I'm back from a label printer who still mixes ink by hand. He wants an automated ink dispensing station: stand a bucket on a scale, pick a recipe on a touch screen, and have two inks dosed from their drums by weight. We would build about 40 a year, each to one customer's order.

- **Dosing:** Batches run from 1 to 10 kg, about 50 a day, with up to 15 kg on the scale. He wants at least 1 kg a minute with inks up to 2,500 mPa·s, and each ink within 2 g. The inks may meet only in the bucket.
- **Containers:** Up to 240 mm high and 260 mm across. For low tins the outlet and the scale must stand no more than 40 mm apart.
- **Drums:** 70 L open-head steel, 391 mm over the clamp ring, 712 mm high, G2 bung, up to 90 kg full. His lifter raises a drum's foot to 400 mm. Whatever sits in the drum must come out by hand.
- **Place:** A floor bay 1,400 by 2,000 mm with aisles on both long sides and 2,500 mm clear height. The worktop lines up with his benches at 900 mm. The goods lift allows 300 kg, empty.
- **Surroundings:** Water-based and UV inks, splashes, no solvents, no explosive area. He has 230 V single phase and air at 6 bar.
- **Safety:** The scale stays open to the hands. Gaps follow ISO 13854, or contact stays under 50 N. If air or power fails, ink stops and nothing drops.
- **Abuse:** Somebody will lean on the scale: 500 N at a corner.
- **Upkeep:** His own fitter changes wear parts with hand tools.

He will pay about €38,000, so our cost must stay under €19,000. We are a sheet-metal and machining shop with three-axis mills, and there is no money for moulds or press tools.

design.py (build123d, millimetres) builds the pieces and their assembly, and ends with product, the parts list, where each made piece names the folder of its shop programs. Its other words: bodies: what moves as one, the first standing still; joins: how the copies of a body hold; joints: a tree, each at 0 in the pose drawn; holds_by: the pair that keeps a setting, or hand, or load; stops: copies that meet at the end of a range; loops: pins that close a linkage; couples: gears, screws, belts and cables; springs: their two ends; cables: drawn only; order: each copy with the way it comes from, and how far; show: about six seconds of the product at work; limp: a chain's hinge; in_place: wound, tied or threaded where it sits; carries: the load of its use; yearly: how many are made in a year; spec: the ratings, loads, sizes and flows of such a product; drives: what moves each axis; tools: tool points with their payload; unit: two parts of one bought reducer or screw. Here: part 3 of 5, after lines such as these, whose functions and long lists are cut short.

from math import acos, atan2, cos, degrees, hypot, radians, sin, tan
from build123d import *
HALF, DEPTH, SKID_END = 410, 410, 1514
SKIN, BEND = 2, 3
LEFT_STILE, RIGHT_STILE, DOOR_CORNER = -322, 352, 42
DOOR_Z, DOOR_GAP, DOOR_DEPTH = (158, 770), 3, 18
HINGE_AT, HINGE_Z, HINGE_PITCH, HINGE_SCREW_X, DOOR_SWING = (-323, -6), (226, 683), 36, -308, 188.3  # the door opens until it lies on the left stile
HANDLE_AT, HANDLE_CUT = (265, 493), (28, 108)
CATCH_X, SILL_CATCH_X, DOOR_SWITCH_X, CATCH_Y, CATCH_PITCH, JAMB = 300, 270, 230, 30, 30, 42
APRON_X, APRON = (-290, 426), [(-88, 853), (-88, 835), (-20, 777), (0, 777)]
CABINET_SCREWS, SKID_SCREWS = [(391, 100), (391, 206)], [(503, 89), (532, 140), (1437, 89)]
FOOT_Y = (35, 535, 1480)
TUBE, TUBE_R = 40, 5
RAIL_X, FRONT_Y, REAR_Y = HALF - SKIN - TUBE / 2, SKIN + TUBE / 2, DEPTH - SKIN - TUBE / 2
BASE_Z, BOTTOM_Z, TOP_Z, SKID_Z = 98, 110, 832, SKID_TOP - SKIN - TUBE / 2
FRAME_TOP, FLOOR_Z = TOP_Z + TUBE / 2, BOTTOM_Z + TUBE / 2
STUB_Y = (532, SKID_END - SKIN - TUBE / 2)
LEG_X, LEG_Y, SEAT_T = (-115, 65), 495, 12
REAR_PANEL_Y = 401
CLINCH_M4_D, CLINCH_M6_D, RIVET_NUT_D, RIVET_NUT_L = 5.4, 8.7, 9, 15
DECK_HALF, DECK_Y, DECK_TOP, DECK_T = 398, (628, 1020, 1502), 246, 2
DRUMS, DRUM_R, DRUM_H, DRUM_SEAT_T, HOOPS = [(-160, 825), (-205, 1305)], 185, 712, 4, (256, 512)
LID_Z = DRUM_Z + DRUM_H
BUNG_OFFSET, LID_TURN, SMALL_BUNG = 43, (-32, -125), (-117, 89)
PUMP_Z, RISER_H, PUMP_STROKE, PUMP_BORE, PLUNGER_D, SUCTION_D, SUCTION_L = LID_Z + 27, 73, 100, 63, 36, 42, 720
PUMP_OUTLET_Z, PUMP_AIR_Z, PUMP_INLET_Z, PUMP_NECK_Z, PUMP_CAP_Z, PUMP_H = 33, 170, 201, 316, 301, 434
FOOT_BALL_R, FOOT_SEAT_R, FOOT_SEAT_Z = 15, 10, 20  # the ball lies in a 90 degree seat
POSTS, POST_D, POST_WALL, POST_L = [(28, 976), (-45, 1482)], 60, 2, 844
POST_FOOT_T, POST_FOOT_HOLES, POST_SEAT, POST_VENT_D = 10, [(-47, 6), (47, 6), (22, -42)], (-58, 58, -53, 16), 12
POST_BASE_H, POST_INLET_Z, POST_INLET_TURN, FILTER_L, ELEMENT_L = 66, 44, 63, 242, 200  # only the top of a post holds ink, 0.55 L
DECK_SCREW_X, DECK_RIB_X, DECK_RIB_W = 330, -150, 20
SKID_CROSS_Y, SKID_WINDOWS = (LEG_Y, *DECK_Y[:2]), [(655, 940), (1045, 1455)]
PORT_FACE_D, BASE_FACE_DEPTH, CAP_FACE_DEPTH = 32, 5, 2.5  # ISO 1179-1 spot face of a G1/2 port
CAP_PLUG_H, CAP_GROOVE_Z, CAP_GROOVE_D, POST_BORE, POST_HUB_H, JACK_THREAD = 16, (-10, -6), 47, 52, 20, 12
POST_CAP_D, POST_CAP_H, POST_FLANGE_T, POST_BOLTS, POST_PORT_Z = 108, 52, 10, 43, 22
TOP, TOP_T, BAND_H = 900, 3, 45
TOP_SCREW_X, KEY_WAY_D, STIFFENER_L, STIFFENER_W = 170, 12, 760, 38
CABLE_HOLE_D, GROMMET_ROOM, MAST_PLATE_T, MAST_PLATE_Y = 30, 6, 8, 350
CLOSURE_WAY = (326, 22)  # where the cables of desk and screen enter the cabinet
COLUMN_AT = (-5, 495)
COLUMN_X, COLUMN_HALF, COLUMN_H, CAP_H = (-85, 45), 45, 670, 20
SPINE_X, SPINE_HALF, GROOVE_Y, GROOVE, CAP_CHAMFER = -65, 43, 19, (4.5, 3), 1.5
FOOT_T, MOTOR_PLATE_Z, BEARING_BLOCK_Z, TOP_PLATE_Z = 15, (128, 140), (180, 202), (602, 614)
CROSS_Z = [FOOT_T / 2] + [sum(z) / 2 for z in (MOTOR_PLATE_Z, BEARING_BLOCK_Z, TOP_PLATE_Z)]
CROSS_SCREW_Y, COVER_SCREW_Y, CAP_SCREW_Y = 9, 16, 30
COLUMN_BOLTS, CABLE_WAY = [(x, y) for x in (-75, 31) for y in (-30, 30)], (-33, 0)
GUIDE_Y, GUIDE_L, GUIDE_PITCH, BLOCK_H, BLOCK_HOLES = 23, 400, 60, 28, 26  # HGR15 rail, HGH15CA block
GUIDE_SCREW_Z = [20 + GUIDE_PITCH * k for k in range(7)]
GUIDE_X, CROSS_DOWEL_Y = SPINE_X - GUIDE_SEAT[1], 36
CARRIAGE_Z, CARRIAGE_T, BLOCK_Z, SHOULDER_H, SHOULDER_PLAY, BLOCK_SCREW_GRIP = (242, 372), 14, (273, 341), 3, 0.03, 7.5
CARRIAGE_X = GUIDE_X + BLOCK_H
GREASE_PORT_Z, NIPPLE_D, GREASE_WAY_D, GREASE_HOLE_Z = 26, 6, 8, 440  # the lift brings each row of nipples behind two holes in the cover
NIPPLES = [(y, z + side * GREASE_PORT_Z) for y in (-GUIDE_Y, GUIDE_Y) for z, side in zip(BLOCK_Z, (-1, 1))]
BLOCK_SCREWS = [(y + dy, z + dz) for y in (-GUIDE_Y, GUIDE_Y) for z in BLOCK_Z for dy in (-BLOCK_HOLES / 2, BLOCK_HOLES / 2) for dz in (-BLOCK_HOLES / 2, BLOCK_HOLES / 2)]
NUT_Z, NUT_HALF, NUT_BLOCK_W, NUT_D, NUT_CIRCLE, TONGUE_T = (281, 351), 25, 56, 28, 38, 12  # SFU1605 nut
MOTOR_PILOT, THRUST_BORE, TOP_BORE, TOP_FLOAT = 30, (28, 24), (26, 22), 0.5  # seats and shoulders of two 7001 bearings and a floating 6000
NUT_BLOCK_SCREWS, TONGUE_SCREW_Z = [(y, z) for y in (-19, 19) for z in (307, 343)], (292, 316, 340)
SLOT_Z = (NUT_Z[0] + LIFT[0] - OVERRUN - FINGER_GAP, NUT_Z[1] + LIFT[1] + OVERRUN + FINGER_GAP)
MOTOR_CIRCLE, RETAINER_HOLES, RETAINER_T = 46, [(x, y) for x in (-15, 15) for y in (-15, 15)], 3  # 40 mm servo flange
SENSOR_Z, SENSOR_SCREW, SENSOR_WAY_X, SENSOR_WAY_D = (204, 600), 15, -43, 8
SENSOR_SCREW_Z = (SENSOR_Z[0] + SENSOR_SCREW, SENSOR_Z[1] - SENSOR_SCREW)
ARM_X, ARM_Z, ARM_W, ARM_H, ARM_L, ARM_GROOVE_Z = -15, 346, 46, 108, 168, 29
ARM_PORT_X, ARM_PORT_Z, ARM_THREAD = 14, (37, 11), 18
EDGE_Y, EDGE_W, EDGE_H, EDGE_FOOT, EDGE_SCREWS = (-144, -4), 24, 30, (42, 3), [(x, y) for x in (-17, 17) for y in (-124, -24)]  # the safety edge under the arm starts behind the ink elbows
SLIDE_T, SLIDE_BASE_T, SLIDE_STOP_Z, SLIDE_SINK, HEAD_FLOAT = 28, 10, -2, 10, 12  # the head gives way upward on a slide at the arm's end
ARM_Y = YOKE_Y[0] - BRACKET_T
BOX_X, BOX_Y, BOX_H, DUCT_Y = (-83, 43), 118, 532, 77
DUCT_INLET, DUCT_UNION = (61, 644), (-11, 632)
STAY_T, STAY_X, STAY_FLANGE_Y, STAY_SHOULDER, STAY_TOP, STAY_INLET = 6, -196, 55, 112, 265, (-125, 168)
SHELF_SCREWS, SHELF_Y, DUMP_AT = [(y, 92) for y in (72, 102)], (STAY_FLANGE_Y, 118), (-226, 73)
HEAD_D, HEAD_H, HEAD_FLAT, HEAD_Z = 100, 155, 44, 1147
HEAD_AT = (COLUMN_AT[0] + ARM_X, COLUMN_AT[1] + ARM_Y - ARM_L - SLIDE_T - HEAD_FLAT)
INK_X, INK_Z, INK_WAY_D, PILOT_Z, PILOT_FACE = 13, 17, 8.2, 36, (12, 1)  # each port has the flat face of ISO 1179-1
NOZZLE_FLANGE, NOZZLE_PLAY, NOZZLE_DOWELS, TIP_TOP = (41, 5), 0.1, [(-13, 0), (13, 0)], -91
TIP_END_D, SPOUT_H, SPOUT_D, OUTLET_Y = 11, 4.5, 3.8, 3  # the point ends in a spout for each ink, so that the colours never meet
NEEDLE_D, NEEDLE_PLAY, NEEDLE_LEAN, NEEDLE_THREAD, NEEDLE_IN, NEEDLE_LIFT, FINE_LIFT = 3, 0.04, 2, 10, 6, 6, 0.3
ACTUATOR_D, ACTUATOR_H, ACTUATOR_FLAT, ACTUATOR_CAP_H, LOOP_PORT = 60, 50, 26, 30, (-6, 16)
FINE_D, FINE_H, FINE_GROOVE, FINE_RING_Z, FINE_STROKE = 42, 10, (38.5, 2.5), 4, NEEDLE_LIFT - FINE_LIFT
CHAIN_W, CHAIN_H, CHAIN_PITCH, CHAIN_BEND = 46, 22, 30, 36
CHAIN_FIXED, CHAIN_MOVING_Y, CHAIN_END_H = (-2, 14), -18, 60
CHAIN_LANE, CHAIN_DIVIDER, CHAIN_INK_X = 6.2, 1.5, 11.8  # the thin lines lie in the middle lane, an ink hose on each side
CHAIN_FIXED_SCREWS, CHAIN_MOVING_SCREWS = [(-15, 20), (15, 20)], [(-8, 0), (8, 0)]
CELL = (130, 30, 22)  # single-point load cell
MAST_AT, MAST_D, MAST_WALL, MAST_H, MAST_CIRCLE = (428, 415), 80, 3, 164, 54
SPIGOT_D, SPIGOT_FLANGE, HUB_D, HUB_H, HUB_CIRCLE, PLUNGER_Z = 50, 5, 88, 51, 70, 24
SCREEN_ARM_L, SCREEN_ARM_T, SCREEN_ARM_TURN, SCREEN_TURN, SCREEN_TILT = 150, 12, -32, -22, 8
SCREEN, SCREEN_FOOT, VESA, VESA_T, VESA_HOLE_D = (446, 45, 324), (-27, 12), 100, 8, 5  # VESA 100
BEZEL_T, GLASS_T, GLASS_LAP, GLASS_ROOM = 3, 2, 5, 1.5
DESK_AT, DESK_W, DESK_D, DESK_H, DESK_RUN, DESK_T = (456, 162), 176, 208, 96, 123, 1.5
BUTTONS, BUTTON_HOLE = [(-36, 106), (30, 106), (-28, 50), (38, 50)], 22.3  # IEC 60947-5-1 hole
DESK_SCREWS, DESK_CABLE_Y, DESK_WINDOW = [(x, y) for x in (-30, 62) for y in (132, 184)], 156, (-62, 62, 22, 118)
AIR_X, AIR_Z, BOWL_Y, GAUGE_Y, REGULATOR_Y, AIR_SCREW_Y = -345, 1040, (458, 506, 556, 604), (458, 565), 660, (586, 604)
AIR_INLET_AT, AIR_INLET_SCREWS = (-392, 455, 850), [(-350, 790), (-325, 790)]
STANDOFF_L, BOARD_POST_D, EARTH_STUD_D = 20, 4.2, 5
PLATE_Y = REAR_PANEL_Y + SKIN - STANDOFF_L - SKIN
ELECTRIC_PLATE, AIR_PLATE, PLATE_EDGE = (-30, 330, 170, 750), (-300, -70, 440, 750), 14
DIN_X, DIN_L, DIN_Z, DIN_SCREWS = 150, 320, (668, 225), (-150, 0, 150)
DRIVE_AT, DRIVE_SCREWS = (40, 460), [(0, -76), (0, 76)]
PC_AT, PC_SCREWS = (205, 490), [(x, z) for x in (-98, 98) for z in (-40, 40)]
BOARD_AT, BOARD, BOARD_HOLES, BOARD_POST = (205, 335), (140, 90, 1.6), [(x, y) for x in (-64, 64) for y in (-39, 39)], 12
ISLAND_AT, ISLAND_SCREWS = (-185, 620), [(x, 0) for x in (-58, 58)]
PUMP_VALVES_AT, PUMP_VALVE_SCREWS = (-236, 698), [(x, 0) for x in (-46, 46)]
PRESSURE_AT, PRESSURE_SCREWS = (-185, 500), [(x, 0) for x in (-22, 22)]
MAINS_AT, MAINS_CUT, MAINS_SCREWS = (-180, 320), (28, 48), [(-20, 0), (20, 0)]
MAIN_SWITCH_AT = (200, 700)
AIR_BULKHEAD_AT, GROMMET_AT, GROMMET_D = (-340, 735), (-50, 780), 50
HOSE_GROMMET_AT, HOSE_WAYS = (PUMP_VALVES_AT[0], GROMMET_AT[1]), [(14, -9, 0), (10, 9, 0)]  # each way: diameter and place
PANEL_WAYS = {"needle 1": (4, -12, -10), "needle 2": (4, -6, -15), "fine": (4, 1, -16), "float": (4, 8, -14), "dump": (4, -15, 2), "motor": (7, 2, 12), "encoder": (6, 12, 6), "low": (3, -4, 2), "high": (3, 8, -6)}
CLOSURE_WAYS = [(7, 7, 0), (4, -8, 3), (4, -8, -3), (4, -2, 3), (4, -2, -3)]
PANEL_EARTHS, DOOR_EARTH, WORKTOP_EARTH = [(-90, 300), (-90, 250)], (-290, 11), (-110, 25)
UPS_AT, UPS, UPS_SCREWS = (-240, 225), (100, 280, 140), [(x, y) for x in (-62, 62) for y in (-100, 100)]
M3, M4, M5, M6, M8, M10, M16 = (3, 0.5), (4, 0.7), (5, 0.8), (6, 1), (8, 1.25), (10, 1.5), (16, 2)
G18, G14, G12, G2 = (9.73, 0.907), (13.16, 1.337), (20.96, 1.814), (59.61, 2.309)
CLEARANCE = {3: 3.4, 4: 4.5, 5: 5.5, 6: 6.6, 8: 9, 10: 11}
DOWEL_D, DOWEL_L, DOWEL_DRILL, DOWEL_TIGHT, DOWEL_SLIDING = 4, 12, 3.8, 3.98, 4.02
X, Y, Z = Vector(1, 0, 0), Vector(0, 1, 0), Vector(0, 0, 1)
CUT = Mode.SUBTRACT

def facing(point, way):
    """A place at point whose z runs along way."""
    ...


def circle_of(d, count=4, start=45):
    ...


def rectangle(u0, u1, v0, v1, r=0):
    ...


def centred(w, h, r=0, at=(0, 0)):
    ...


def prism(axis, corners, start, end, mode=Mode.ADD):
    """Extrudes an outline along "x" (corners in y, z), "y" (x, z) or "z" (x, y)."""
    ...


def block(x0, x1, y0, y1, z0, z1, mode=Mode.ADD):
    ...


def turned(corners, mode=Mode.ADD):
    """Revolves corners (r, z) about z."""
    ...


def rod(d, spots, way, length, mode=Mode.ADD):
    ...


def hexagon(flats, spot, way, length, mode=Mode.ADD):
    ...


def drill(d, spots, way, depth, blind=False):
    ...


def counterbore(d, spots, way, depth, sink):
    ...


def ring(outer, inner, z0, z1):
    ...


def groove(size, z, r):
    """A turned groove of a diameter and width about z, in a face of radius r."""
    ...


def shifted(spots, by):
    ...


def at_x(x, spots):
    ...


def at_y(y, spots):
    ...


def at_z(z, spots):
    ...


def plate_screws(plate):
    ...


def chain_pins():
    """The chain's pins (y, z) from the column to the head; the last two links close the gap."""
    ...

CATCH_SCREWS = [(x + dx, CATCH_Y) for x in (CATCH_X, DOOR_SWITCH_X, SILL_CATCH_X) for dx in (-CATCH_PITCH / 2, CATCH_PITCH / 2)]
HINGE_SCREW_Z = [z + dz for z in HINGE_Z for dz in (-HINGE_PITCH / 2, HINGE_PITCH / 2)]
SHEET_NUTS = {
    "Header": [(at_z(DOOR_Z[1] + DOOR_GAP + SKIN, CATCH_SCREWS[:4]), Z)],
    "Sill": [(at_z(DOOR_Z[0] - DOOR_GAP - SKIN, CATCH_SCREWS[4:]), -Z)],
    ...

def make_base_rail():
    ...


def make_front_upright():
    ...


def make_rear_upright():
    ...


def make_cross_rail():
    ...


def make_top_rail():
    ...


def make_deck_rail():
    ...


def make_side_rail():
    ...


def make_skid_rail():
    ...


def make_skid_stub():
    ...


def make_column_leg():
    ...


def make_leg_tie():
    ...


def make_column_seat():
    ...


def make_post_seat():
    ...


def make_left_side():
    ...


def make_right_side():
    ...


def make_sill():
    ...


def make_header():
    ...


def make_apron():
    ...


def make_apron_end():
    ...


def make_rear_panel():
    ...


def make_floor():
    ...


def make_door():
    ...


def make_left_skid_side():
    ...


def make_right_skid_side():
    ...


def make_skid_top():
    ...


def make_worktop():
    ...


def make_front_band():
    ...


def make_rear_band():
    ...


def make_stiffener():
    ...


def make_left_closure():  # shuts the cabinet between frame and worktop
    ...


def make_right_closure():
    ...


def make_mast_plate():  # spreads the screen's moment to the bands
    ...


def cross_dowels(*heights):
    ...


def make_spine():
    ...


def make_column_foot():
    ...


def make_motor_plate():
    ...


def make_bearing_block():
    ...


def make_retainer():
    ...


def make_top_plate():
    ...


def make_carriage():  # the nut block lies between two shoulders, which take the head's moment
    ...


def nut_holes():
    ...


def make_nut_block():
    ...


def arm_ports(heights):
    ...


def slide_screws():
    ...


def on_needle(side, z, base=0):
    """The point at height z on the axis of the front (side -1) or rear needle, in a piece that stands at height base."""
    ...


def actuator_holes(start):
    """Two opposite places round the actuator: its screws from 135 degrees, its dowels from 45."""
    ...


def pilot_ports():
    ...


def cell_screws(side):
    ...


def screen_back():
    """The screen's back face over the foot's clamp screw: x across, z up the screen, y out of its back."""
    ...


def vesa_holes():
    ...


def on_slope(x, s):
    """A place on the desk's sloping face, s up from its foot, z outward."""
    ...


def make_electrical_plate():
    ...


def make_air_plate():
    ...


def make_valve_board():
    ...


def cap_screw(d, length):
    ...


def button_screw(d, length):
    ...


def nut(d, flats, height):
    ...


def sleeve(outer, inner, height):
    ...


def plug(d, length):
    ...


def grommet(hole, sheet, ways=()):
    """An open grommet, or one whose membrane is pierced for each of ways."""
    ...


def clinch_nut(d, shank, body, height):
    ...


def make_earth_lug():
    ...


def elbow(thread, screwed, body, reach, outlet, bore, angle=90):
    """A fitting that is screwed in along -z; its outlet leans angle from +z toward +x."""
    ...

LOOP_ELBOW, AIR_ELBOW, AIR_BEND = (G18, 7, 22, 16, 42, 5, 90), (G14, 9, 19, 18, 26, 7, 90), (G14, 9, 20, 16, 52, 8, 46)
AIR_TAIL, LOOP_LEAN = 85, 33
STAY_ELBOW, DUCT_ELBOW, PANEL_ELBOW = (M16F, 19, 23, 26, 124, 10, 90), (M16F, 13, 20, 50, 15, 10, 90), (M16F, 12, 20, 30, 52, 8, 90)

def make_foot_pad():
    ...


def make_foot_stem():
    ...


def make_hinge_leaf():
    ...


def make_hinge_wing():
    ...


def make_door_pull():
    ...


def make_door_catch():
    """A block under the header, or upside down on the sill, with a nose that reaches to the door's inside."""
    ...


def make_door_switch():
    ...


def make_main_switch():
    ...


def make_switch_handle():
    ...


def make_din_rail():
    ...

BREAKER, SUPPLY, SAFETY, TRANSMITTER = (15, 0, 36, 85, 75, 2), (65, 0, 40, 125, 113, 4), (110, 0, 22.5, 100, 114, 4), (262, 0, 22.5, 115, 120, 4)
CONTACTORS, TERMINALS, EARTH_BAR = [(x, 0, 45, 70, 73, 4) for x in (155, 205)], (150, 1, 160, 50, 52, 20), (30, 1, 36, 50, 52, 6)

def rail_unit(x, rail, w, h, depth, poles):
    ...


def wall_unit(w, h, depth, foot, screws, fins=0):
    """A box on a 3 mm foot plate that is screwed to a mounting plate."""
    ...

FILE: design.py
def make_mains_inlet():
    with BuildPart() as inlet:
        prism("y", centred(52, 56, 5), 0, 3)
        prism("y", centred(MAINS_CUT[0] - 0.6, MAINS_CUT[1] - 0.6, 2), -32, 0)
        prism("y", centred(24, 17, 3, (0, -12)), -14, 3, CUT)
        prism("y", centred(22, 11, 1, (0, 14)), 3, 5)
        drill(CLEARANCE[4], at_y(0, MAINS_SCREWS), Y, 3)
    return inlet.part


def make_backup_unit():
    with BuildPart() as unit:
        prism("z", centred(*UPS[:2], 10), 0, UPS[2])
        chamfer(unit.edges().group_by(Axis.Z)[-1], 3)
        prism("z", centred(UPS[0] + 40, UPS[1] - 40, 5), 0, 3)
        drill(CLEARANCE[4], at_z(0, UPS_SCREWS), Z, 3)
    return unit.part


def make_air_inlet():
    x, y, z = AIR_INLET_AT
    wall = REAR_PANEL_Y + SKIN - y
    screws = shifted(AIR_INLET_SCREWS, (-x, -z))
    with BuildPart() as valve:
        turned([(0, -58), (6, -58), (6, -48), (9, -44), (9, -26), (13, -24), (13, -14), (19, -14), (19, 22), (12, 38), (0, 38)])
        block(0, 62, -6, 6, -22, -10)
        block(52, 57, wall + 8, 6, -70, -16)
        block(52, 57, wall, wall + 8, -70, -50)
        block(32, 78, wall, wall + 3, -70, -50)
        rod(16, [(0, 0, 12)], Y, 28)
        drill(8, [(0, 0, -58)], Z, 76)
        drill(7, [(0, 0, 12)], Y, 28)
        drill(CLEARANCE[4], at_y(wall, screws), Y, 3)
    return valve.part


# Bought units of the lift

def guide_section(grow=0):
    half = [(0, 7.5 + grow), (7, 7.5 + grow), (8.5, 6 + grow), (10.5, 6 + grow), (12, 7.5 + grow), (15 + grow, 7.5 + grow)]
    return half + [(x, -y) for x, y in half[::-1]]


def make_guide_rail():
    with BuildPart() as rail:
        prism("z", guide_section(), 0, GUIDE_L)
        drill(CLEARANCE[4], [(15, 0, z) for z in GUIDE_SCREW_Z], -X, 15)
        drill(7.5, [(15, 0, z) for z in GUIDE_SCREW_Z], -X, 5.3)
    return rail.part


def block_holes():
    return [(BLOCK_H, y, z) for y in (-BLOCK_HOLES / 2, BLOCK_HOLES / 2) for z in (-BLOCK_HOLES / 2, BLOCK_HOLES / 2)]


def make_guide_block():
    with BuildPart() as runner:
        block(4.3, BLOCK_H, -17, 17, -20, 20)
        block(4.3, BLOCK_H - 1, -16.5, 16.5, -30.7, 30.7)
        rod(8, [(BLOCK_H - 1, 0, z) for z in (-GREASE_PORT_Z, GREASE_PORT_Z)], X, 1)  # the top grease ports with their rings
        prism("z", guide_section(0.03), -31, 31, CUT)
        drill(M4[0], block_holes(), -X, 6)
    return runner.part


def make_ball_screw():
    low, high = BEARING_BLOCK_Z[1], TOP_PLATE_Z[1] - TOP_FLOAT
    with BuildPart() as screw:
        turned([(0, low - 45), (4.5, low - 45), (5, low - 44.5), (5, low - 28), (6, low - 28), (6, low), (8, low), (8, high - 8), (5, high - 8), (5, high), (4, high), (4, high + 1.05), (5, high + 1.05),
                (5, high + 3.5), (4.5, high + 4), (0, high + 4)])
    return screw.part


def make_ball_nut():
    with BuildPart() as ball_nut:
        rod(48, [(0, 0, 0)], -Z, 10)
        for x in (-30, 20):
            block(x, x + 10, -30, 30, -10, 0, CUT)
        rod(NUT_D, [(0, 0, 0)], Z, 32)
        rod(6, [(20, 0, -5)], X, 9)  # its grease nipple faces the cover's slot
        drill(16.05, [(0, 0, -10)], Z, 42)
        drill(CLEARANCE[5], at_z(0, nut_holes()), -Z, 10)
    return ball_nut.part


def make_lock_nut():
    with BuildPart() as lock:
        hexagon(17, (0, 0, 0), Z, 8)
        rod(17, [(0, 0, 8)], Z, 3)
        drill(12, [(0, 0, 0)], Z, 11)
    return lock.part


def make_coupling():
    with BuildPart() as coupling:
        turned([(4, 0), (12.5, 0), (12.5, 11), (11, 11), (11, 19), (12.5, 19), (12.5, 30), (5, 30), (5, 14), (4, 14)])
    return coupling.part


def make_e_clip():
    with BuildPart() as clip:
        ring(16, 8, 0, 1)
        block(0, 9, -3.5, 3.5, 0, 1, CUT)
    return clip.part


def motor_case(z0, z1, bore):
    prism("z", [(20, -7), (20, 7), (7, 20), (-7, 20), (-20, 7), (-20, -7), (-7, -20), (7, -20)], z0, z1)
    drill(bore, [(0, 0, z0 + 2)], Z, z1 - z0 - 4)
    drill(8.1, [(0, 0, z0)], Z, z1 - z0)


def make_servo_stator():
    with BuildPart() as stator:
        motor_case(-58, -6, 19)
        prism("z", centred(40, 40, 2), -6, 0)
        rod(29.98, [(0, 0, 0)], Z, 2.5)
        block(-36, -20, -7, 7, -36, -22)
        drill(8.1, [(0, 0, -6)], Z, 9)
        drill(CLEARANCE[4], at_z(0, circle_of(MOTOR_CIRCLE)), -Z, 6)
    return stator.part


def make_servo_brake():
    with BuildPart() as brake:
        motor_case(-86, -58, 29)
    return brake.part


def make_servo_encoder():
    with BuildPart() as encoder:
        motor_case(-108, -86, 27)
        block(-42, -20, 0, 7, -100, -88)
    return encoder.part


def make_servo_rotor():
    with BuildPart() as rotor:
        turned([(0, -99), (12, -99), (12, -97), (4, -97), (4, -75), (13, -75), (13, -71), (4, -71), (4, -55.9), (9, -55.9), (9, -8.1), (4, -8.1), (4, 24.5), (3.5, 25), (0, 25)])
    return rotor.part


def make_sensor():
    with BuildPart() as sensor:
        prism("y", [(0, 0), (CARRIAGE_X - SPINE_X - 1, 0), (CARRIAGE_X - SPINE_X - 1, 10), (5, 10), (5, 20), (0, 20)], -4.5, 4.5)
        drill(CLEARANCE[4], [(0, 0, SENSOR_SCREW)], X, 5)
    return sensor.part


def make_buffer():
    with BuildPart() as buffer:
        turned([(0, 0), (5, 0), (4.2, -4), (0, -4)])
    return buffer.part

def make_grease_nipple():
    with BuildPart() as nipple:
        turned([(1, -6), (NIPPLE_D / 2, -6), (NIPPLE_D / 2, 0), (4, 0), (4, 2), (2.5, 2), (1, 0.5)])
    return nipple.part


def slide_key(play=0):
    return [(-4 - play, -SLIDE_BASE_T), (4 + play, -SLIDE_BASE_T), (7 + play, -3 + play), (-7 - play, -3 + play)]


def make_slide_base():  # its spring and its switch lie in the lower block, undrawn
    w, h = ARM_W / 2, ARM_H / 2
    with BuildPart() as base:
        block(-w, w, -SLIDE_BASE_T, 0, -h, h)
        block(-w, w, 1 - SLIDE_T, -SLIDE_BASE_T, -h, SLIDE_STOP_Z)
        prism("z", slide_key(0.03), SLIDE_STOP_Z, h - 2, CUT)
        counterbore(6, at_y(1 - SLIDE_T, slide_screws()), Y, SLIDE_T, SLIDE_SINK)
        for z in (6 - h, h - 14):
            drill(7, [(-w, -SLIDE_BASE_T / 2, z)], X, 0.5)
            hexagon(3, (-w, -SLIDE_BASE_T / 2, z), X, 2.5, CUT)
    return base.part


def make_slide_table():
    w, h = ARM_W / 2, ARM_H / 2
    with BuildPart() as table:
        block(-w, w, -SLIDE_T, -SLIDE_BASE_T, SLIDE_STOP_Z, h)
        prism("z", slide_key(), SLIDE_STOP_Z, h - 2 - HEAD_FLOAT)
        drill(M6[0], at_y(-SLIDE_T, arm_ports(ARM_PORT_Z)), Y, SLIDE_T - SLIDE_BASE_T)
    return table.part


def make_safety_edge():
    (w, t), r = EDGE_FOOT, EDGE_W / 2
    with BuildPart() as edge:
        block(-w / 2, w / 2, *EDGE_Y, -t, 0)
        prism("y", [(-r, -EDGE_H, 10), (r, -EDGE_H, 10), (r, -t), (-r, -t)], *EDGE_Y)
        drill(CLEARANCE[4], at_z(0, EDGE_SCREWS), -Z, t)
    return edge.part


def make_slot_lip():
    with BuildPart() as lip:
        block(-0.75, 0.75, TONGUE_T / 2 + 0.2, 18, SLOT_Z[0] - 2, SLOT_Z[1] + 2)
    return lip.part


# Cable chain

def chain_cheeks(outer, at, toward):
    """A link's round cheeks about the pin at (y, z): the outer pair with holes, or the inner pair with pins."""
    w, r = CHAIN_W / 2, CHAIN_H / 2
    x0, x1 = (w - 2, w) if outer else (w - 4, w - 2.2)
    root = Vector(at) + Vector(toward) * (r + 0.4)
    across = Z.cross(Vector(toward)) * r
    for side in (-1, 1):
        rod(CHAIN_H - 0.1, [(side * x0, *at)], X * side, x1 - x0)
        prism("x", [(p.X, p.Y) for p in (Vector(at) + across, Vector(at) - across, root - across, root + across)], *sorted((side * x0, side * x1)))
        if outer:
            drill(6.2, [(side * x0, *at)], X * side, x1 - x0)
        else:
            rod(6, [(side * x1, *at)], X * side, w - x1 - 0.4)


def make_chain_link():
    w, r = CHAIN_W / 2, CHAIN_H / 2
    with BuildPart() as link:
        block(-w, w, r + 0.4, CHAIN_PITCH - r - 0.4, -r, r)
        prism("x", [(1.1, -r), (CHAIN_PITCH - 1.1, -r), (CHAIN_PITCH - 3.8, r), (3.8, r)], 4.2 - w, w - 4.2)
        block(4 - w, w - 4, 0, CHAIN_PITCH, 2 - r, r - 2, CUT)
        for x in (-CHAIN_LANE / 2 - CHAIN_DIVIDER, CHAIN_LANE / 2):
            block(x, x + CHAIN_DIVIDER, r + 0.4, CHAIN_PITCH - r - 0.4, 2 - r, r - 2)
        chain_cheeks(True, (0, 0), (1, 0))
        chain_cheeks(False, (CHAIN_PITCH, 0), (-1, 0))
    return link.part


def make_chain_anchor():
    w, high = CHAIN_W / 2, CHAIN_FIXED[1]
    with BuildPart() as anchor:
        prism("z", rectangle(-w, w, -13, 26, 2), 0, high - CHAIN_H / 2 - 0.4)
        block(4 - w, w - 4, -9, 12, 0, high, CUT)
        block(4.2 - w, w - 4.2, -11, -9, 0, high - 3.8)
        chain_cheeks(False, (0, high), (0, -1))
        drill(CLEARANCE[4], at_z(0, CHAIN_FIXED_SCREWS), Z, 3)
    return anchor.part


def make_chain_end():
    w, r, y = CHAIN_W / 2, CHAIN_H / 2, CHAIN_MOVING_Y
    with BuildPart() as end:
        prism("x", [(y - r, 0), (7, 0), (7, 12), (y + r, CHAIN_END_H - r - 8), (y + r, CHAIN_END_H - r - 0.4), (y - r, CHAIN_END_H - r - 0.4)], -w, w)
        block(4 - w, w - 4, y - r + 2, 7, 3, CHAIN_END_H, CUT)
        block(4 - w, w - 4, y - r + 2, -7, 0, 3, CUT)
        block(4.2 - w, w - 4.2, y - r, y - r + 2, 0, CHAIN_END_H - 1.1)
        chain_cheeks(True, (y, CHAIN_END_H), (0, -1))
        drill(CLEARANCE[4], at_z(0, CHAIN_MOVING_SCREWS), Z, 3)
    return end.part


# Bought units on the worktop

def make_load_cell():
    length, wide, high = CELL
    with BuildPart() as cell:
        prism("z", centred(length, wide), 0, high)
        drill(high - 4, [(x, -wide / 2, high / 2) for x in (-16, 16)], Y, wide)
        block(-16, 16, -wide / 2, wide / 2, high / 2 - 4, high / 2 + 4, CUT)
        drill(M6[0], at_z(0, cell_screws(-1) + cell_screws(1)), Z, high)
    return cell.part


def make_screen_case():
    w, deep, h = SCREEN
    with BuildPart() as case:
        prism("y", rectangle(-w / 2, w / 2, 0, h, 7), -deep, 0)
        chamfer(case.edges().group_by(Axis.Y)[0], 1.5)
        prism("y", rectangle(4 - w / 2, w / 2 - 4, 4, h - 4, 3), -deep, BEZEL_T - deep, CUT)
        drill(M4[0], at_y(0, vesa_holes()), -Y, 8)
    return case.part


def screen_window(margin=0):
    w, deep, h = SCREEN
    return rectangle(28 - margin - w / 2, w / 2 - 28 + margin, 25 - margin, h - 23 + margin)


def make_screen_bezel():
    w, deep, h = SCREEN
    with BuildPart() as bezel:
        prism("y", rectangle(4 - w / 2, w / 2 - 4, 4, h - 4, 3), -deep, BEZEL_T - deep)
        prism("y", screen_window(), -deep, BEZEL_T - deep, CUT)
        prism("y", screen_window(GLASS_LAP + GLASS_ROOM), BEZEL_T - GLASS_T - deep, BEZEL_T - deep, CUT)
    return bezel.part


def make_screen_glass():
    with BuildPart() as glass:
        prism("y", screen_window(GLASS_LAP), BEZEL_T - GLASS_T - SCREEN[1], BEZEL_T - SCREEN[1])
    return glass.part


def make_screen_knob():
    with BuildPart() as knob:
        turned([(0, -20), (10, -20, 2), (13, -10), (13, 0), (4, 0), (4, SCREEN_ARM_T + VESA_T), (0, SCREEN_ARM_T + VESA_T)])
        drill(5, at_z(-20, circle_of(28, 6, 0)), Z, 17)
    return knob.part


def make_plunger():
    with BuildPart() as plunger:
        turned([(0, 0), (2.5, 0), (2.5, 2.5), (4, 2.5), (4, 20), (0, 20)])
        hexagon(4, (0, 0, 20), -Z, 3, CUT)
    return plunger.part


def button_body(bezel, high, depth):
    with BuildPart() as body:
        turned([(0, -depth), (10, -depth), (10, -14), (11, -14), (11, 0), (bezel / 2, 0), (bezel / 2, high, 1), (0, high)])
    return body.part


def button_head(d, high, waist):
    with BuildPart() as head:
        turned([(0, 0), (waist / 2, 0), (waist / 2, 0.45 * high), (d / 2, 0.5 * high), (d / 2, high, 2.5), (0, high)])
    return head.part


# Drums, pumps and air service unit

def make_drum():
    r, h = DRUM_R, DRUM_H
    wall = lambda r: [corner for z in HOOPS for corner in ((r, z - 20, 16), (r + 9, z, 8), (r, z + 20, 16))]
    with BuildPart() as drum:
        turned([(0, 9), (r - 2, 9), (r - 2, 0), (r + 5, 0, 3), (r + 5, 13, 3), (r, 15), *wall(r), (r, h - 9), (r + 5, h - 7, 2), (r + 5, h, 2), (r - 1, h), *wall(r - 1)[::-1], (r - 1, 10), (0, 10)])
    return drum.part


def make_drum_lid():
    r = DRUM_R
    with BuildPart() as lid:
        turned([(0, -8), (r - 3, -8), (r - 3, 0), (r + 5, 0), (r + 5, -7), (r + 0.5, -9), (r + 0.5, -13), (r + 10.5, -13, 4), (r + 10.5, 5, 4), (r - 4, 5, 3), (r - 7, -7), (0, -7)])
        rod(74, [(BUNG_OFFSET, 0, -7)], Z, 9)
        rod(32, [(*SMALL_BUNG, -7)], Z, 6)
        drill(G2[0], [(BUNG_OFFSET, 0, -8)], Z, 10)
        drill(11, [(*SMALL_BUNG, -8)], Z, 7)
    return lid.part


def make_bung_adapter():
    with BuildPart() as adapter:
        rod(G2[0], [(0, 0, 2)], -Z, 10)
        hexagon(64, (0, 0, 2), Z, 10)
        rod(58, [(0, 0, 12)], Z, PUMP_Z - LID_Z - 12)
        drill(SUCTION_D, [(0, 0, -8)], Z, 40)
    return adapter.part


def make_pump_body():
    steps = [(31, 18), (39, 46), (30, 54), (22, 106), (29, 114), (27, 145), (32, 190), (37, 283), (44, PUMP_CAP_Z)]
    outside = [corner for (r, z), (_, below) in zip(steps, [(0, 0), *steps]) for corner in ((r, below), (r, z))]
    with BuildPart() as body:
        turned([(PLUNGER_D / 2, 0), *outside, (PUMP_BORE / 2, PUMP_CAP_Z), (PUMP_BORE / 2, 290), (20, 290), (20, 130), (8.05, 130), (8.05, 48), (PLUNGER_D / 2, 48)])
        rod(30, [(0, 22, PUMP_OUTLET_Z - 2)], Y, 22)
        drill(G12[0], [(0, 44, PUMP_OUTLET_Z - 2)], -Y, 14)
        drill(14, [(0, 44, PUMP_OUTLET_Z - 2)], -Y, 36)
        block(-14, 14, -34, -22, PUMP_AIR_Z - 15, PUMP_AIR_Z + 15)
        block(-26, -12, -8, 8, 68, 84)
        rod(16, [(-30, 0, PUMP_INLET_Z)], -X, 12)
        for bolt in at_z(46, circle_of(69, 6, 0)):
            hexagon(7, bolt, Z, 4)
        for z, r in ((9, 31), (52, 30), (130, 27), (276, 37)):
            groove((2 * r - 2, 1.5), z, r)
        for y in (-22, 17):  # the packing's windows
            block(-9, 9, y, y + 5, 62, 100, CUT)
    return body.part


def make_pump_port():
    with BuildPart() as port:
        block(-14, 14, -42, -34, PUMP_AIR_Z - 14, PUMP_AIR_Z + 14)
        rod(26, [(0, -42, PUMP_AIR_Z)], -Y, 18)
        drill(G14[0], [(0, -60, PUMP_AIR_Z)], Y, 11)
        drill(8, [(0, -60, PUMP_AIR_Z)], Y, 26)
    return port.part


def make_pump_cap():
    z = PUMP_CAP_Z
    with BuildPart() as cap:
        turned([(PUMP_BORE / 2, z), (35.5, z), (35.5, z + 28), (51, z + 42, 6), (51, PUMP_H, 7), (0, PUMP_H), (0, PUMP_H - 12), (PUMP_BORE / 2, PUMP_H - 12)])
        drill(16, at_z(z + 20, circle_of(110, 8, 22.5)), Z, PUMP_H - z)
        rod(20, [(0, -33, PUMP_NECK_Z)], -Y, 25)
        drill(G14[0], [(0, -58, PUMP_NECK_Z)], Y, 11)
        drill(7, [(0, -58, PUMP_NECK_Z)], Y, 30)
    return cap.part


def make_bleed_handle():
    with BuildPart() as handle:
        prism("x", centred(30, 28, 4, (0, 76)), -52, -26)
    return handle.part


def suction_tube(length):
    r, bore = SUCTION_D / 2, PLUNGER_D / 2
    with BuildPart() as tube:
        turned([(FOOT_SEAT_R, -length), (r - 1, -length), (r, 1 - length), (r, 0), (bore, 0), (bore, FOOT_SEAT_Z + bore - FOOT_SEAT_R - length), (FOOT_SEAT_R, FOOT_SEAT_Z - length)])
    return tube.part


def make_foot_ball():
    with BuildPart() as ball:
        Sphere(FOOT_BALL_R)
    return ball.part


def make_pump_rod():
    piston = PUMP_CAP_Z + PUMP_STROKE / 2 - 4
    with BuildPart() as pump_rod:
        turned([(0, -320), (PLUNGER_D / 2 - 0.05, -320), (PLUNGER_D / 2 - 0.05, -290), (8, -280), (8, piston), (PUMP_BORE / 2 - 0.05, piston), (PUMP_BORE / 2 - 0.05, piston + 20), (0, piston + 20)])
        drill(6, at_z(-320, circle_of(26)), Z, 40)
    return pump_rod.part


def make_filter_element():
    with BuildPart() as element:
        turned([(0, -ELEMENT_L), (19, -ELEMENT_L), (19, 0), (G12[0] / 2, 0), (G12[0] / 2, 12), (7, 12), (7, -4), (17.5, -4), (17.5, 3 - ELEMENT_L), (0, 3 - ELEMENT_L)])
        drill(4, [(-20, 0, -z) for z in range(10, ELEMENT_L, 30)], X, 40)
    return element.part


def make_air_unit():
    y0, y1 = BOWL_Y[0] - 24, REGULATOR_Y + 22
    with BuildPart() as unit:
        block(-21, 21, y0 + 5, y1 - 5, -24, 24)
        for y in (*BOWL_Y, REGULATOR_Y):
            prism("z", centred(50, 44, 5, (0, y)), -30, 30)
        rod(43, [(0, y, -30) for y in BOWL_Y], -Z, 22)
        rod(30, [(0, REGULATOR_Y, 30)], Z, 8)
        rod(19, [(-14, REGULATOR_Y - 10, -30)], -Z, 18)  # its only outlet, under the regulator
        rod(18, [(25, BOWL_Y[0], 6)], X, 12)  # its inlet, on the first module
        hexagon(19, (0, y0 + 2, -6), -Y, 14)
        block(20, 25, AIR_SCREW_Y[0] - 8, AIR_SCREW_Y[1] + 8, -8, 20)
        drill(G14[0], [(-25, y, 2) for y in GAUGE_Y], X, 11)
        drill(M5[0], [(25, y, 6) for y in AIR_SCREW_Y], -X, 12)
    return unit.part


def make_air_bowl():
    with BuildPart() as bowl:
        turned([(0, -82), (20, -82, 12), (20, 0), (17.5, 0), (17.5, -79.5, 9.5), (0, -79.5)])
    return bowl.part


def make_bowl_drain():
    with BuildPart() as drain:
        turned([(0, -44), (2, -44), (2, -30), (8, -26), (8, -18), (5, -16), (7, -10), (7, 0), (0, 0)])
    return drain.part


def make_regulator_knob():
    with BuildPart() as knob:
        turned([(0, 0), (18, 0), (17, 44, 2), (0, 44)])
    return knob.part


def make_gauge_case():
    with BuildPart() as case:
        turned([(0, -9), (G14[0] / 2, -9), (G14[0] / 2, 0), (9, 0), (9, 8), (30, 8, 4), (30, 38, 1), (26.5, 38), (26.5, 33), (0, 33)])
    return case.part


def make_gauge_dial():
    with BuildPart() as dial:
        rod(53, [(0, 0, 33)], Z, 2)
        with Locations((0, 0, 35)), PolarLocations(21.5, 11, -45, 270, endpoint=True):
            Box(6, 1, 1, mode=CUT)
    return dial.part


def make_gauge_pointer():
    with BuildPart() as pointer:
        prism("z", [(-6, -1.8), (20, -0.4), (20, 0.4), (-6, 1.8)], 35, 36)
        rod(7, [(0, 0, 35)], Z, 2)
    return pointer.part


def make_dump_valve():
    with BuildPart() as valve:
        turned([(3.5, -14), (6, -14), (6, 0), (17, 0), (17, 88, 2), (0, 88), (0, 34), (3.5, 34)])
        rod(16, [(0, -10, 28)], -Y, 18)
        drill(6, [(0, 0, 28)], -Y, 28)
    return valve.part


# Places

COLUMN, HEAD, SCALE = Pos(*COLUMN_AT, TOP), Pos(*HEAD_AT, HEAD_Z), Pos(*HEAD_AT, TOP)
MAST, DESK, AIR = Pos(*MAST_AT, TOP), Pos(*DESK_AT, TOP), Pos(AIR_X, 0, AIR_Z)
ACTUATOR = HEAD * Pos(0, 0, HEAD_H)
ACTUATOR_TOP = ACTUATOR * Pos(0, 0, ACTUATOR_H + ACTUATOR_CAP_H)
ANCHOR = COLUMN * Pos(ARM_X, CHAIN_FIXED[0], COLUMN_H + CAP_H)
SPIGOT = MAST * Pos(0, 0, MAST_H) * Rot(0, 0, SCREEN_ARM_TURN)
HUB = SPIGOT * Pos(0, 0, SPIGOT_FLANGE)
SCREEN_ARM = HUB * Pos(0, 0, HUB_H)
PIVOT = SCREEN_ARM * Pos(SCREEN_ARM_L, 0, SCREEN_ARM_T) * Rot(0, 0, SCREEN_TURN - SCREEN_ARM_TURN)
PANEL = PIVOT * screen_back()
MOTOR = COLUMN * Pos(0, 0, MOTOR_PLATE_Z[0])
SLIDE = COLUMN * Pos(ARM_X, ARM_Y - ARM_L, ARM_Z)
ARM_EDGE = COLUMN * Pos(ARM_X, ARM_Y, ARM_Z - ARM_H / 2)
FINE_STOP = ACTUATOR * Pos(0, 0, ACTUATOR_H + FINE_STROKE)
LIDS = [Pos(*drum, LID_Z) * Rot(0, 0, turn) for drum, turn in zip(DRUMS, LID_TURN)]
BUNGS = [Pos((lid * Pos(BUNG_OFFSET, 0)).position) for lid in LIDS]
PUMPS = [bung * Pos(0, 0, PUMP_Z - LID_Z + RISER_H * k) for k, bung in enumerate(BUNGS)]
POST_FEET = [Pos(*post, DECK_TOP) for post in POSTS]
POST_BASES = [foot * Pos(0, 0, POST_FOOT_T + POST_L + RISER_H * k) * Rot(0, 0, POST_INLET_TURN) for k, foot in enumerate(POST_FEET)]
POST_TOPS = [Pos(base.position) * Pos(0, 0, POST_BASE_H + FILTER_L + POST_HUB_H + POST_FLANGE_T) for base in POST_BASES]
HINGES = [Pos(*HINGE_AT, z) for z in HINGE_Z]
FEET = [Pos(x, y) for x in (-RAIL_X, RAIL_X) for y in FOOT_Y]
KEYS = [DESK * on_slope(*button) for button in BUTTONS]
PINS = chain_pins()
LINKS = [Pos(HEAD_AT[0], *a) * Rot(degrees(atan2(b[1] - a[1], b[0] - a[0])), 0, 0) for a, b in zip(PINS, PINS[1:])]
BOARD_PLACE = Pos(BOARD_AT[0], PLATE_Y + SKIN - BOARD_POST, BOARD_AT[1]) * Rot(90, 0, 0)


def aimed(place, point, way, toward):
    """A fitting's place: its axis along way, its outlet turned toward."""
    return place * Location(Plane(point, x_dir=toward, z_dir=way))


def on_needles(z, along=0):
    """A place on each needle's axis: at height z in the head, and so much further along it."""
    return [HEAD * Pos(on_needle(side, z)) * Rot(-side * NEEDLE_LEAN, 0, 0) * Pos(0, 0, along) for side in (-1, 1)]


def on_plate(x, z):
    return Pos(x, PLATE_Y, z)


def on_rail(unit):
    return on_plate(unit[0], DIN_Z[unit[1]])


def screwed(spots, way, place=Pos()):
    return [place * facing(p, way) for p in spots]


NEAR_INK, FAR_INK = [aimed(HEAD, (x, HEAD_FLAT, INK_Z), Y, X) for x in (INK_X, -INK_X)]
PILOTS = [aimed(ACTUATOR, port, X, Y + Z) for port in pilot_ports()]
FINE_PILOT = aimed(HEAD, (HEAD_D / 2 - PILOT_FACE[1], 0, PILOT_Z), X, Y)
OUTLETS = [HEAD * Pos(0, side * OUTLET_Y) for side in (-1, 1)]
LOOP = aimed(HEAD, (INK_X, -HEAD_FLAT, PILOT_Z), -Y, X.rotate(Axis.Y, LOOP_LEAN - 90))
LOOP_END = LOOP * Pos(LOOP_ELBOW[4], 0, LOOP_ELBOW[3]) * Rot(0, 90, 0)
THROTTLE = aimed(ACTUATOR, (-ACTUATOR_FLAT, *LOOP_PORT), -X, Z)
PUMP_OUTLETS = [aimed(pump, (0, 44, PUMP_OUTLET_Z - 2), Y, toward) for pump, toward in zip(PUMPS, (X, Z.rotate(Axis.Y, 30)))]
POST_INLETS = [aimed(base, (POST_D / 2 - BASE_FACE_DEPTH, 0, POST_INLET_Z), X, -Z) for base in POST_BASES]
POST_OUTLETS = [aimed(top, (0, CAP_FACE_DEPTH - POST_CAP_D / 2, POST_PORT_Z), -Y, toward) for top, toward in zip(POST_TOPS, (X, -Z))]
NECK_ELBOWS = [aimed(pump, (0, -58, PUMP_NECK_Z), -Y, -Z) for pump in PUMPS]
REAR_PUMP_AIR = aimed(PUMPS[1], (0, -60, PUMP_AIR_Z), -Y, Z)
STAY_FITTING = aimed(COLUMN, (STAY_INLET[0], BOX_Y + SKIN, STAY_INLET[1]), -Y, Z)
DUCT_FITTING = aimed(COLUMN, (BOX_X[0] + 2 * SKIN, *DUCT_INLET), X, -Y)
FERRULES = [COLUMN * facing((STAY_INLET[0], BOX_Y + SKIN + STAY_T, STAY_INLET[1]), Y), COLUMN * facing((BOX_X[0] + SKIN, *DUCT_INLET), -X)]
PANEL_FITTING = aimed(Pos(), (AIR_BULKHEAD_AT[0], REAR_PANEL_Y + SKIN, AIR_BULKHEAD_AT[1]), Y, -X.rotate(Axis.Y, 8))
UNION = COLUMN * facing((DUCT_UNION[0], DUCT_Y, DUCT_UNION[1]), Y)
GAUGES = [aimed(AIR, (-25, y, 2), -X, -Y) for y in GAUGE_Y] + [aimed(PUMPS[0], (0, -60, PUMP_AIR_Z), -Y, X)]
EARTHS = [*[aimed(Pos(), (x, REAR_PANEL_Y, z), -Y, toward) for (x, z), toward in zip(PANEL_EARTHS, (-X, X))], aimed(Pos(), (*DOOR_EARTH, DOOR_Z[0] + SKIN), Z, X),
          aimed(Pos(0, REAR_Y, FRAME_TOP), (WORKTOP_EARTH[0], -STIFFENER_W / 2, WORKTOP_EARTH[1]), -Y, X)]
SHEETS = {"Rear panel": Pos(0, REAR_PANEL_Y), "Floor": Pos(0, 0, FLOOR_Z), "Electrical plate": on_plate(0, 0), "Air plate": on_plate(0, 0), "Column cover": COLUMN, "Rear box": COLUMN, "Hose duct": COLUMN, "Desk base": DESK}
DUMP = COLUMN * Pos(*DUMP_AT, STAY_SHOULDER + 6)
MAIN_SWITCH = aimed(Pos(), (HALF, *MAIN_SWITCH_AT), X, Y)
GROMMETS = [aimed(Pos(), (x, REAR_PANEL_Y + SKIN, z), -Y, X) for x, z in (GROMMET_AT, HOSE_GROMMET_AT)] + [aimed(Pos(0, 0, FRAME_TOP), (STIFFENER_L / 2, *CLOSURE_WAY), X, Y)]

if __name__ == "__main__":
    base_rail, front_upright, rear_upright, cross_rail, top_rail, stub = make_base_rail(), make_front_upright(), make_rear_upright(), make_cross_rail(), make_top_rail(), make_skid_stub()
    sides, above_base, under_top = (-RAIL_X, RAIL_X), BASE_Z + TUBE / 2, TOP - TOP_T

    def copies(places, piece):
        return [place * piece for place in places]

    assembly = Compound(children=[
        *copies([Pos(x, 0, BASE_Z) for x in sides], base_rail),  # Base rail
        *copies([Pos(x, FRONT_Y, above_base) for x in sides], front_upright),  # Front upright
        *copies([Pos(x, REAR_Y, above_base) for x in sides], rear_upright),  # Rear upright
        *copies([Pos(x, y, above_base) for x in sides for y in STUB_Y], stub),  # Skid stub
        *copies([Pos(x, FRONT_Y + TUBE / 2, TOP_Z) for x in sides], make_side_rail()),  # Side rail
        *copies([Pos(x, REAR_Y + TUBE / 2, SKID_Z) for x in sides], make_skid_rail()),  # Skid rail
        *copies([Pos(0, FRONT_Y, BOTTOM_Z), Pos(0, REAR_Y, BOTTOM_Z), Pos(0, STUB_Y[1], BASE_Z)] + [Pos(0, y, SKID_Z) for y in SKID_CROSS_Y], cross_rail),  # Cross rail
        *copies([Pos(0, y, TOP_Z) for y in (FRONT_Y, REAR_Y)], top_rail),  # Top rail
        *copies([Pos(0, y, SKID_Z) for x, y in POSTS], make_deck_rail()),  # Deck rail
        *copies([Pos(x, LEG_Y, SKID_Z + TUBE / 2) for x in LEG_X], make_column_leg()),  # Column leg
        *copies([Pos(x, REAR_Y + TUBE / 2, TOP_Z) for x in LEG_X], make_leg_tie()),  # Leg tie
        Pos(*COLUMN_AT, under_top - SEAT_T) * make_column_seat(),  # Column seat-1
        *copies([Pos(*post, SKID_Z + TUBE / 2) for post in POSTS], make_post_seat()),  # Post seat
        *copies([place for side in (-1, 1) for place in screwed(at_x(side * (HALF - SKIN), CABINET_SCREWS + SKID_SCREWS), -X * side)] + screwed([(DECK_SCREW_X, y, SKID_Z + TUBE / 2) for x, y in POSTS], -Z), sleeve(RIVET_NUT_D, M6[0], RIVET_NUT_L)),  # Rivet nut
        *copies([foot * Pos(0, 0, BASE_Z - TUBE / 2 - 13) for foot in FEET], nut(16, 24, 13)),  # Weld nut
        *copies([foot * Pos(0, 0, BASE_Z - TUBE / 2 - 21) for foot in FEET], nut(16, 24, 8)),  # Foot nut
        *copies(FEET, make_foot_stem()),  # Foot stem
        *copies(FEET, make_foot_pad()),  # Foot pad

        Pos() * make_left_side(),  # Left side-1
        Pos() * make_right_side(),  # Right side-1
        Pos() * make_sill(),  # Sill-1
        Pos() * make_header(),  # Header-1
        Pos() * make_apron(),  # Apron-1
        *copies([Pos(APRON_X[0], 0), Pos(APRON_X[1] - SKIN, 0)], make_apron_end()),  # Apron end
        Pos(0, REAR_PANEL_Y) * make_rear_panel(),  # Rear panel-1
        Pos(0, 0, FLOOR_Z) * make_floor(),  # Floor-1
        Pos() * make_left_skid_side(),  # Left skid side-1
        Pos() * make_right_skid_side(),  # Right skid side-1
        Pos() * make_skid_top(),  # Skid top-1
        *copies([place for side in (-1, 1) for place in screwed(at_x(side * HALF, CABINET_SCREWS + SKID_SCREWS), X * side)], button_screw(6, 16)),  # Side screw
        *copies([place for name, rows in SHEET_NUTS.items() for spots, way in rows for place in screwed(spots, way, SHEETS.get(name, Pos()))], clinch_nut(4, CLINCH_M4_D, 7.9, 2)),  # Sheet nut
        Pos() * make_door(),  # Door-1
        *copies(HINGES, make_hinge_leaf()),  # Hinge leaf
        *copies(HINGES, make_hinge_wing()),  # Hinge wing
        *copies(screwed([(HINGE_SCREW_X, -5, z) for z in HINGE_SCREW_Z], -Y), button_screw(4, 10)),  # Wing screw
        *copies(screwed([(LEFT_STILE - SKIN, 18, z) for z in HINGE_SCREW_Z], -X), button_screw(4, 6)),  # Leaf screw
        Pos(HANDLE_AT[0], 0, HANDLE_AT[1]) * make_door_pull(),  # Door pull-1
        *copies([Pos(CATCH_X, CATCH_Y, DOOR_Z[1] + DOOR_GAP), Pos(SILL_CATCH_X, CATCH_Y, DOOR_Z[0] - DOOR_GAP) * Rot(0, 180, 0)], make_door_catch()),  # Door catch
        Pos(DOOR_SWITCH_X, CATCH_Y, DOOR_Z[1] + DOOR_GAP) * make_door_switch(),  # Door switch-1
        *copies(screwed(at_z(DOOR_Z[1] + DOOR_GAP - 20, CATCH_SCREWS[:4]), -Z) + screwed(at_z(DOOR_Z[0] - DOOR_GAP + 20, CATCH_SCREWS[4:]), Z), cap_screw(4, 25)),  # Catch screw

        *copies(screwed(at_y(REAR_PANEL_Y + SKIN, plate_screws(ELECTRIC_PLATE) + plate_screws(AIR_PLATE)), -Y), sleeve(CLINCH_M6_D, 6, STANDOFF_L)),  # Plate standoff
        *copies(screwed(at_y(PLATE_Y, plate_screws(ELECTRIC_PLATE) + plate_screws(AIR_PLATE)), -Y), button_screw(6, 12)),  # Plate screw
        on_plate(0, 0) * make_electrical_plate(),  # Electrical plate-1
        on_plate(0, 0) * make_air_plate(),  # Air plate-1
        *copies([on_plate(DIN_X, z) for z in DIN_Z], make_din_rail()),  # Mounting rail
        *copies(screwed([(DIN_X + x, PLATE_Y - 1, z) for x in DIN_SCREWS for z in DIN_Z], -Y), button_screw(4, 6)),  # Mounting rail screw
        on_rail(BREAKER) * rail_unit(*BREAKER),  # Breaker-1
        on_rail(SUPPLY) * rail_unit(*SUPPLY),  # Power supply-1
        on_rail(SAFETY) * rail_unit(*SAFETY),  # Safety relay-1
        *copies(map(on_rail, CONTACTORS), rail_unit(*CONTACTORS[0])),  # Contactor
        on_rail(TRANSMITTER) * rail_unit(*TRANSMITTER),  # Weighing transmitter-1
        on_rail(TERMINALS) * rail_unit(*TERMINALS),  # Terminal strip-1
        on_rail(EARTH_BAR) * rail_unit(*EARTH_BAR),  # Earth terminals-1
        on_plate(*DRIVE_AT) * wall_unit(56, 136, 150, (56, 164), DRIVE_SCREWS, 5),  # Servo drive-1
        on_plate(*PC_AT) * wall_unit(180, 120, 56, (210, 110), PC_SCREWS, 14),  # Computer-1
        on_plate(*ISLAND_AT) * wall_unit(100, 70, 60, (130, 50), ISLAND_SCREWS, 4),  # Valve island-1
        on_plate(*PRESSURE_AT) * wall_unit(30, 56, 34, (58, 24), PRESSURE_SCREWS),  # Pressure switch-1
        on_plate(*PUMP_VALVES_AT) * wall_unit(72, 56, 70, (104, 30), PUMP_VALVE_SCREWS, 2),  # Pump valves-1
        *copies(screwed(at_y(PLATE_Y - 3, shifted(DRIVE_SCREWS, DRIVE_AT) + shifted(PC_SCREWS, PC_AT) + shifted(ISLAND_SCREWS, ISLAND_AT) + shifted(PRESSURE_SCREWS, PRESSURE_AT) + shifted(PUMP_VALVE_SCREWS, PUMP_VALVES_AT)), -Y), button_screw(4, 8)),  # Unit screw
        *copies(screwed(at_y(PLATE_Y + SKIN, shifted(BOARD_HOLES, BOARD_AT)), -Y), sleeve(BOARD_POST_D, 3, BOARD_POST)),  # Board standoff
        BOARD_PLACE * make_valve_board(),  # Valve board-1
        *copies(screwed(at_z(BOARD[2], BOARD_HOLES), Z, BOARD_PLACE), button_screw(3, 8)),  # Board screw
        Pos(MAINS_AT[0], REAR_PANEL_Y + SKIN, MAINS_AT[1]) * make_mains_inlet(),  # Mains inlet-1

        MAIN_SWITCH * make_main_switch(),  # Main switch-1
        MAIN_SWITCH * make_switch_handle(),  # Switch handle-1
        Pos(AIR_INLET_AT) * make_air_inlet(),  # Air inlet-1
        *copies(screwed(at_y(REAR_PANEL_Y + SKIN + 3, shifted(MAINS_SCREWS, MAINS_AT) + AIR_INLET_SCREWS), Y), button_screw(4, 8)),  # Inlet screw
        *copies([earth * Pos(0, 0, -sheet) for earth, sheet in zip(EARTHS, (SKIN, SKIN, SKIN, TOP_T))], plug(EARTH_STUD_D, 12)),  # Earth stud
        *copies(EARTHS, sleeve(10, 5.3, 0.6)),  # Earth lock washer
        *copies([earth * Pos(0, 0, 0.6) for earth in EARTHS], make_earth_lug()),  # Earth lug
        *copies([earth * Pos(0, 0, 1.6) for earth in EARTHS], nut(5, 8, 4.7)),  # Earth nut
        GROMMETS[0] * grommet(GROMMET_D, SKIN, PANEL_WAYS.values()),  # Panel grommet-1
        GROMMETS[1] * grommet(GROMMET_D, SKIN, HOSE_WAYS),  # Hose grommet-1
        PANEL_FITTING * elbow(*PANEL_ELBOW),  # Panel elbow-1
        *copies([PANEL_FITTING * Pos(0, 0, -SKIN - 5), UNION * Pos(0, 0, -SKIN - 5)], nut(16, 20, 5)),  # Bulkhead nut
        Pos(*UPS_AT, FLOOR_Z + SKIN) * make_backup_unit(),  # Backup unit-1
        *copies(screwed(at_z(FLOOR_Z + SKIN + 3, shifted(UPS_SCREWS, UPS_AT)), Z), button_screw(4, 8)),  # Backup screw

        Pos(0, 0, under_top) * make_worktop(),  # Worktop-1
        Pos(0, 0, TOP - BAND_H) * make_front_band(),  # Front band-1
        Pos(0, 0, TOP - BAND_H) * make_rear_band(),  # Rear band-1
        *copies([Pos(0, y, FRAME_TOP) for y in (FRONT_Y, REAR_Y)], make_stiffener()),  # Stiffener
        *copies([Pos(x, y, FRAME_TOP + TOP_T) for y in (FRONT_Y, REAR_Y) for x in (-TOP_SCREW_X, TOP_SCREW_X)], clinch_nut(6, CLINCH_M6_D, 11, 4)),  # Worktop nut
        *copies(screwed([(x, y, FRAME_TOP - SKIN) for x in (-TOP_SCREW_X, TOP_SCREW_X) for y in (FRONT_Y, REAR_Y)], -Z), cap_screw(6, 10)),  # Worktop screw
        Pos(-STIFFENER_L / 2 - SKIN, 0, FRAME_TOP) * make_left_closure(),  # Left closure-1
        Pos(STIFFENER_L / 2, 0, FRAME_TOP) * make_right_closure(),  # Right closure-1
        GROMMETS[2] * grommet(CABLE_HOLE_D, SKIN, CLOSURE_WAYS),  # Closure grommet-1
        Pos(0, 0, under_top - MAST_PLATE_T) * make_mast_plate(),  # Mast plate-1
        *copies([MAST * Pos(0, 0, -TOP_T), DESK * Pos(0, DESK_CABLE_Y, -TOP_T), COLUMN * Pos(*CABLE_WAY, -TOP_T)], grommet(CABLE_HOLE_D, TOP_T)),  # Cable grommet

        COLUMN * make_spine(),  # Spine-1
        *copies([COLUMN * Pos(GUIDE_X, y, BEARING_BLOCK_Z[1]) for y in (-GUIDE_Y, GUIDE_Y)], make_guide_rail()),  # Guide rail
        *copies(screwed([(GUIDE_X + 9.7, y, BEARING_BLOCK_Z[1] + z) for y in (-GUIDE_Y, GUIDE_Y) for z in GUIDE_SCREW_Z], X, COLUMN), cap_screw(4, 16)),  # Guide screw
        *copies([COLUMN * Pos(GUIDE_X, y, z) for y in (-GUIDE_Y, GUIDE_Y) for z in BLOCK_Z], make_guide_block()),  # Guide block
        *copies([COLUMN * Pos(SPINE_X, 0, z) * Rot(turn, 0, 0) for z, turn in zip(SENSOR_Z, (0, 180))], make_sensor()),  # Lift sensor
        *copies(screwed([(SPINE_X + 5, 0, z) for z in SENSOR_SCREW_Z], X, COLUMN), cap_screw(4, 12)),  # Sensor screw
        COLUMN * make_carriage(),  # Carriage-1
        *copies(screwed(at_x(CARRIAGE_X + BLOCK_SCREW_GRIP, BLOCK_SCREWS), X, COLUMN), cap_screw(4, 12)),  # Carriage screw
        *copies(screwed(at_x(CARRIAGE_X + CARRIAGE_T, NIPPLES), X, COLUMN), make_grease_nipple()),  # Grease nipple
        *copies([place * Pos(0, 0, -DOWEL_L / 2) for place in screwed(cross_dowels(*CROSS_Z[1:]), X, COLUMN) + screwed(at_z(0, NOZZLE_DOWELS) + at_z(HEAD_H, actuator_holes(45)), Z, HEAD)], plug(DOWEL_D, DOWEL_L)),  # Dowel
        COLUMN * make_column_foot(),  # Column foot-1
        COLUMN * make_motor_plate(),  # Motor plate-1
        COLUMN * make_bearing_block(),  # Bearing block-1
        COLUMN * make_top_plate(),  # Top plate-1
        *copies(screwed([(COLUMN_X[0] + 7, y, z) for z in CROSS_Z for y in (-CROSS_SCREW_Y, CROSS_SCREW_Y)], -X, COLUMN), cap_screw(5, 20)),  # Spine screw
        *copies([COLUMN * Pos(0, 0, BEARING_BLOCK_Z[1] - z) for z in (16, 8)], sleeve(28, 17.2, 8)),  # Thrust outer ring
        *copies([COLUMN * Pos(0, 0, BEARING_BLOCK_Z[1] - z) for z in (16, 8)], sleeve(17.1, 12, 8)),  # Thrust inner ring
        *copies([COLUMN * Pos(0, 0, z) for z in (BEARING_BLOCK_Z[1], TOP_PLATE_Z[1])], make_retainer()),  # Retainer
        *copies(screwed([(*p, z + RETAINER_T) for z in (BEARING_BLOCK_Z[1], TOP_PLATE_Z[1]) for p in RETAINER_HOLES], Z, COLUMN), button_screw(4, 10)),  # Retainer screw
        COLUMN * Pos(0, 0, TOP_PLATE_Z[1] - TOP_FLOAT - 8) * sleeve(26, 15.7, 8),  # Top outer ring-1
        COLUMN * Pos(0, 0, TOP_PLATE_Z[1] - TOP_FLOAT - 8) * sleeve(15.1, 10, 8),  # Top inner ring-1
        COLUMN * Pos(0, 0, TOP_PLATE_Z[1] - TOP_FLOAT) * make_e_clip(),  # Screw clip-1
        *copies([COLUMN * facing((CARRIAGE_X + 6, y, z), way) for z, way in ((BEARING_BLOCK_Z[1], -Z), (TOP_PLATE_Z[0], Z)) for y in (-30, 30)], make_buffer()),  # Buffer
        COLUMN * make_ball_screw(),  # Ball screw-1
        COLUMN * Pos(0, 0, NUT_Z[0]) * make_ball_nut(),  # Ball nut-1
        COLUMN * make_nut_block(),  # Nut block-1
        *copies(screwed(at_z(NUT_Z[0] - 10, nut_holes()), -Z, COLUMN), cap_screw(5, 20)),  # Nut screw
        *copies(screwed(at_x(NUT_HALF, NUT_BLOCK_SCREWS), X, COLUMN), cap_screw(5, 60)),  # Nut block screw
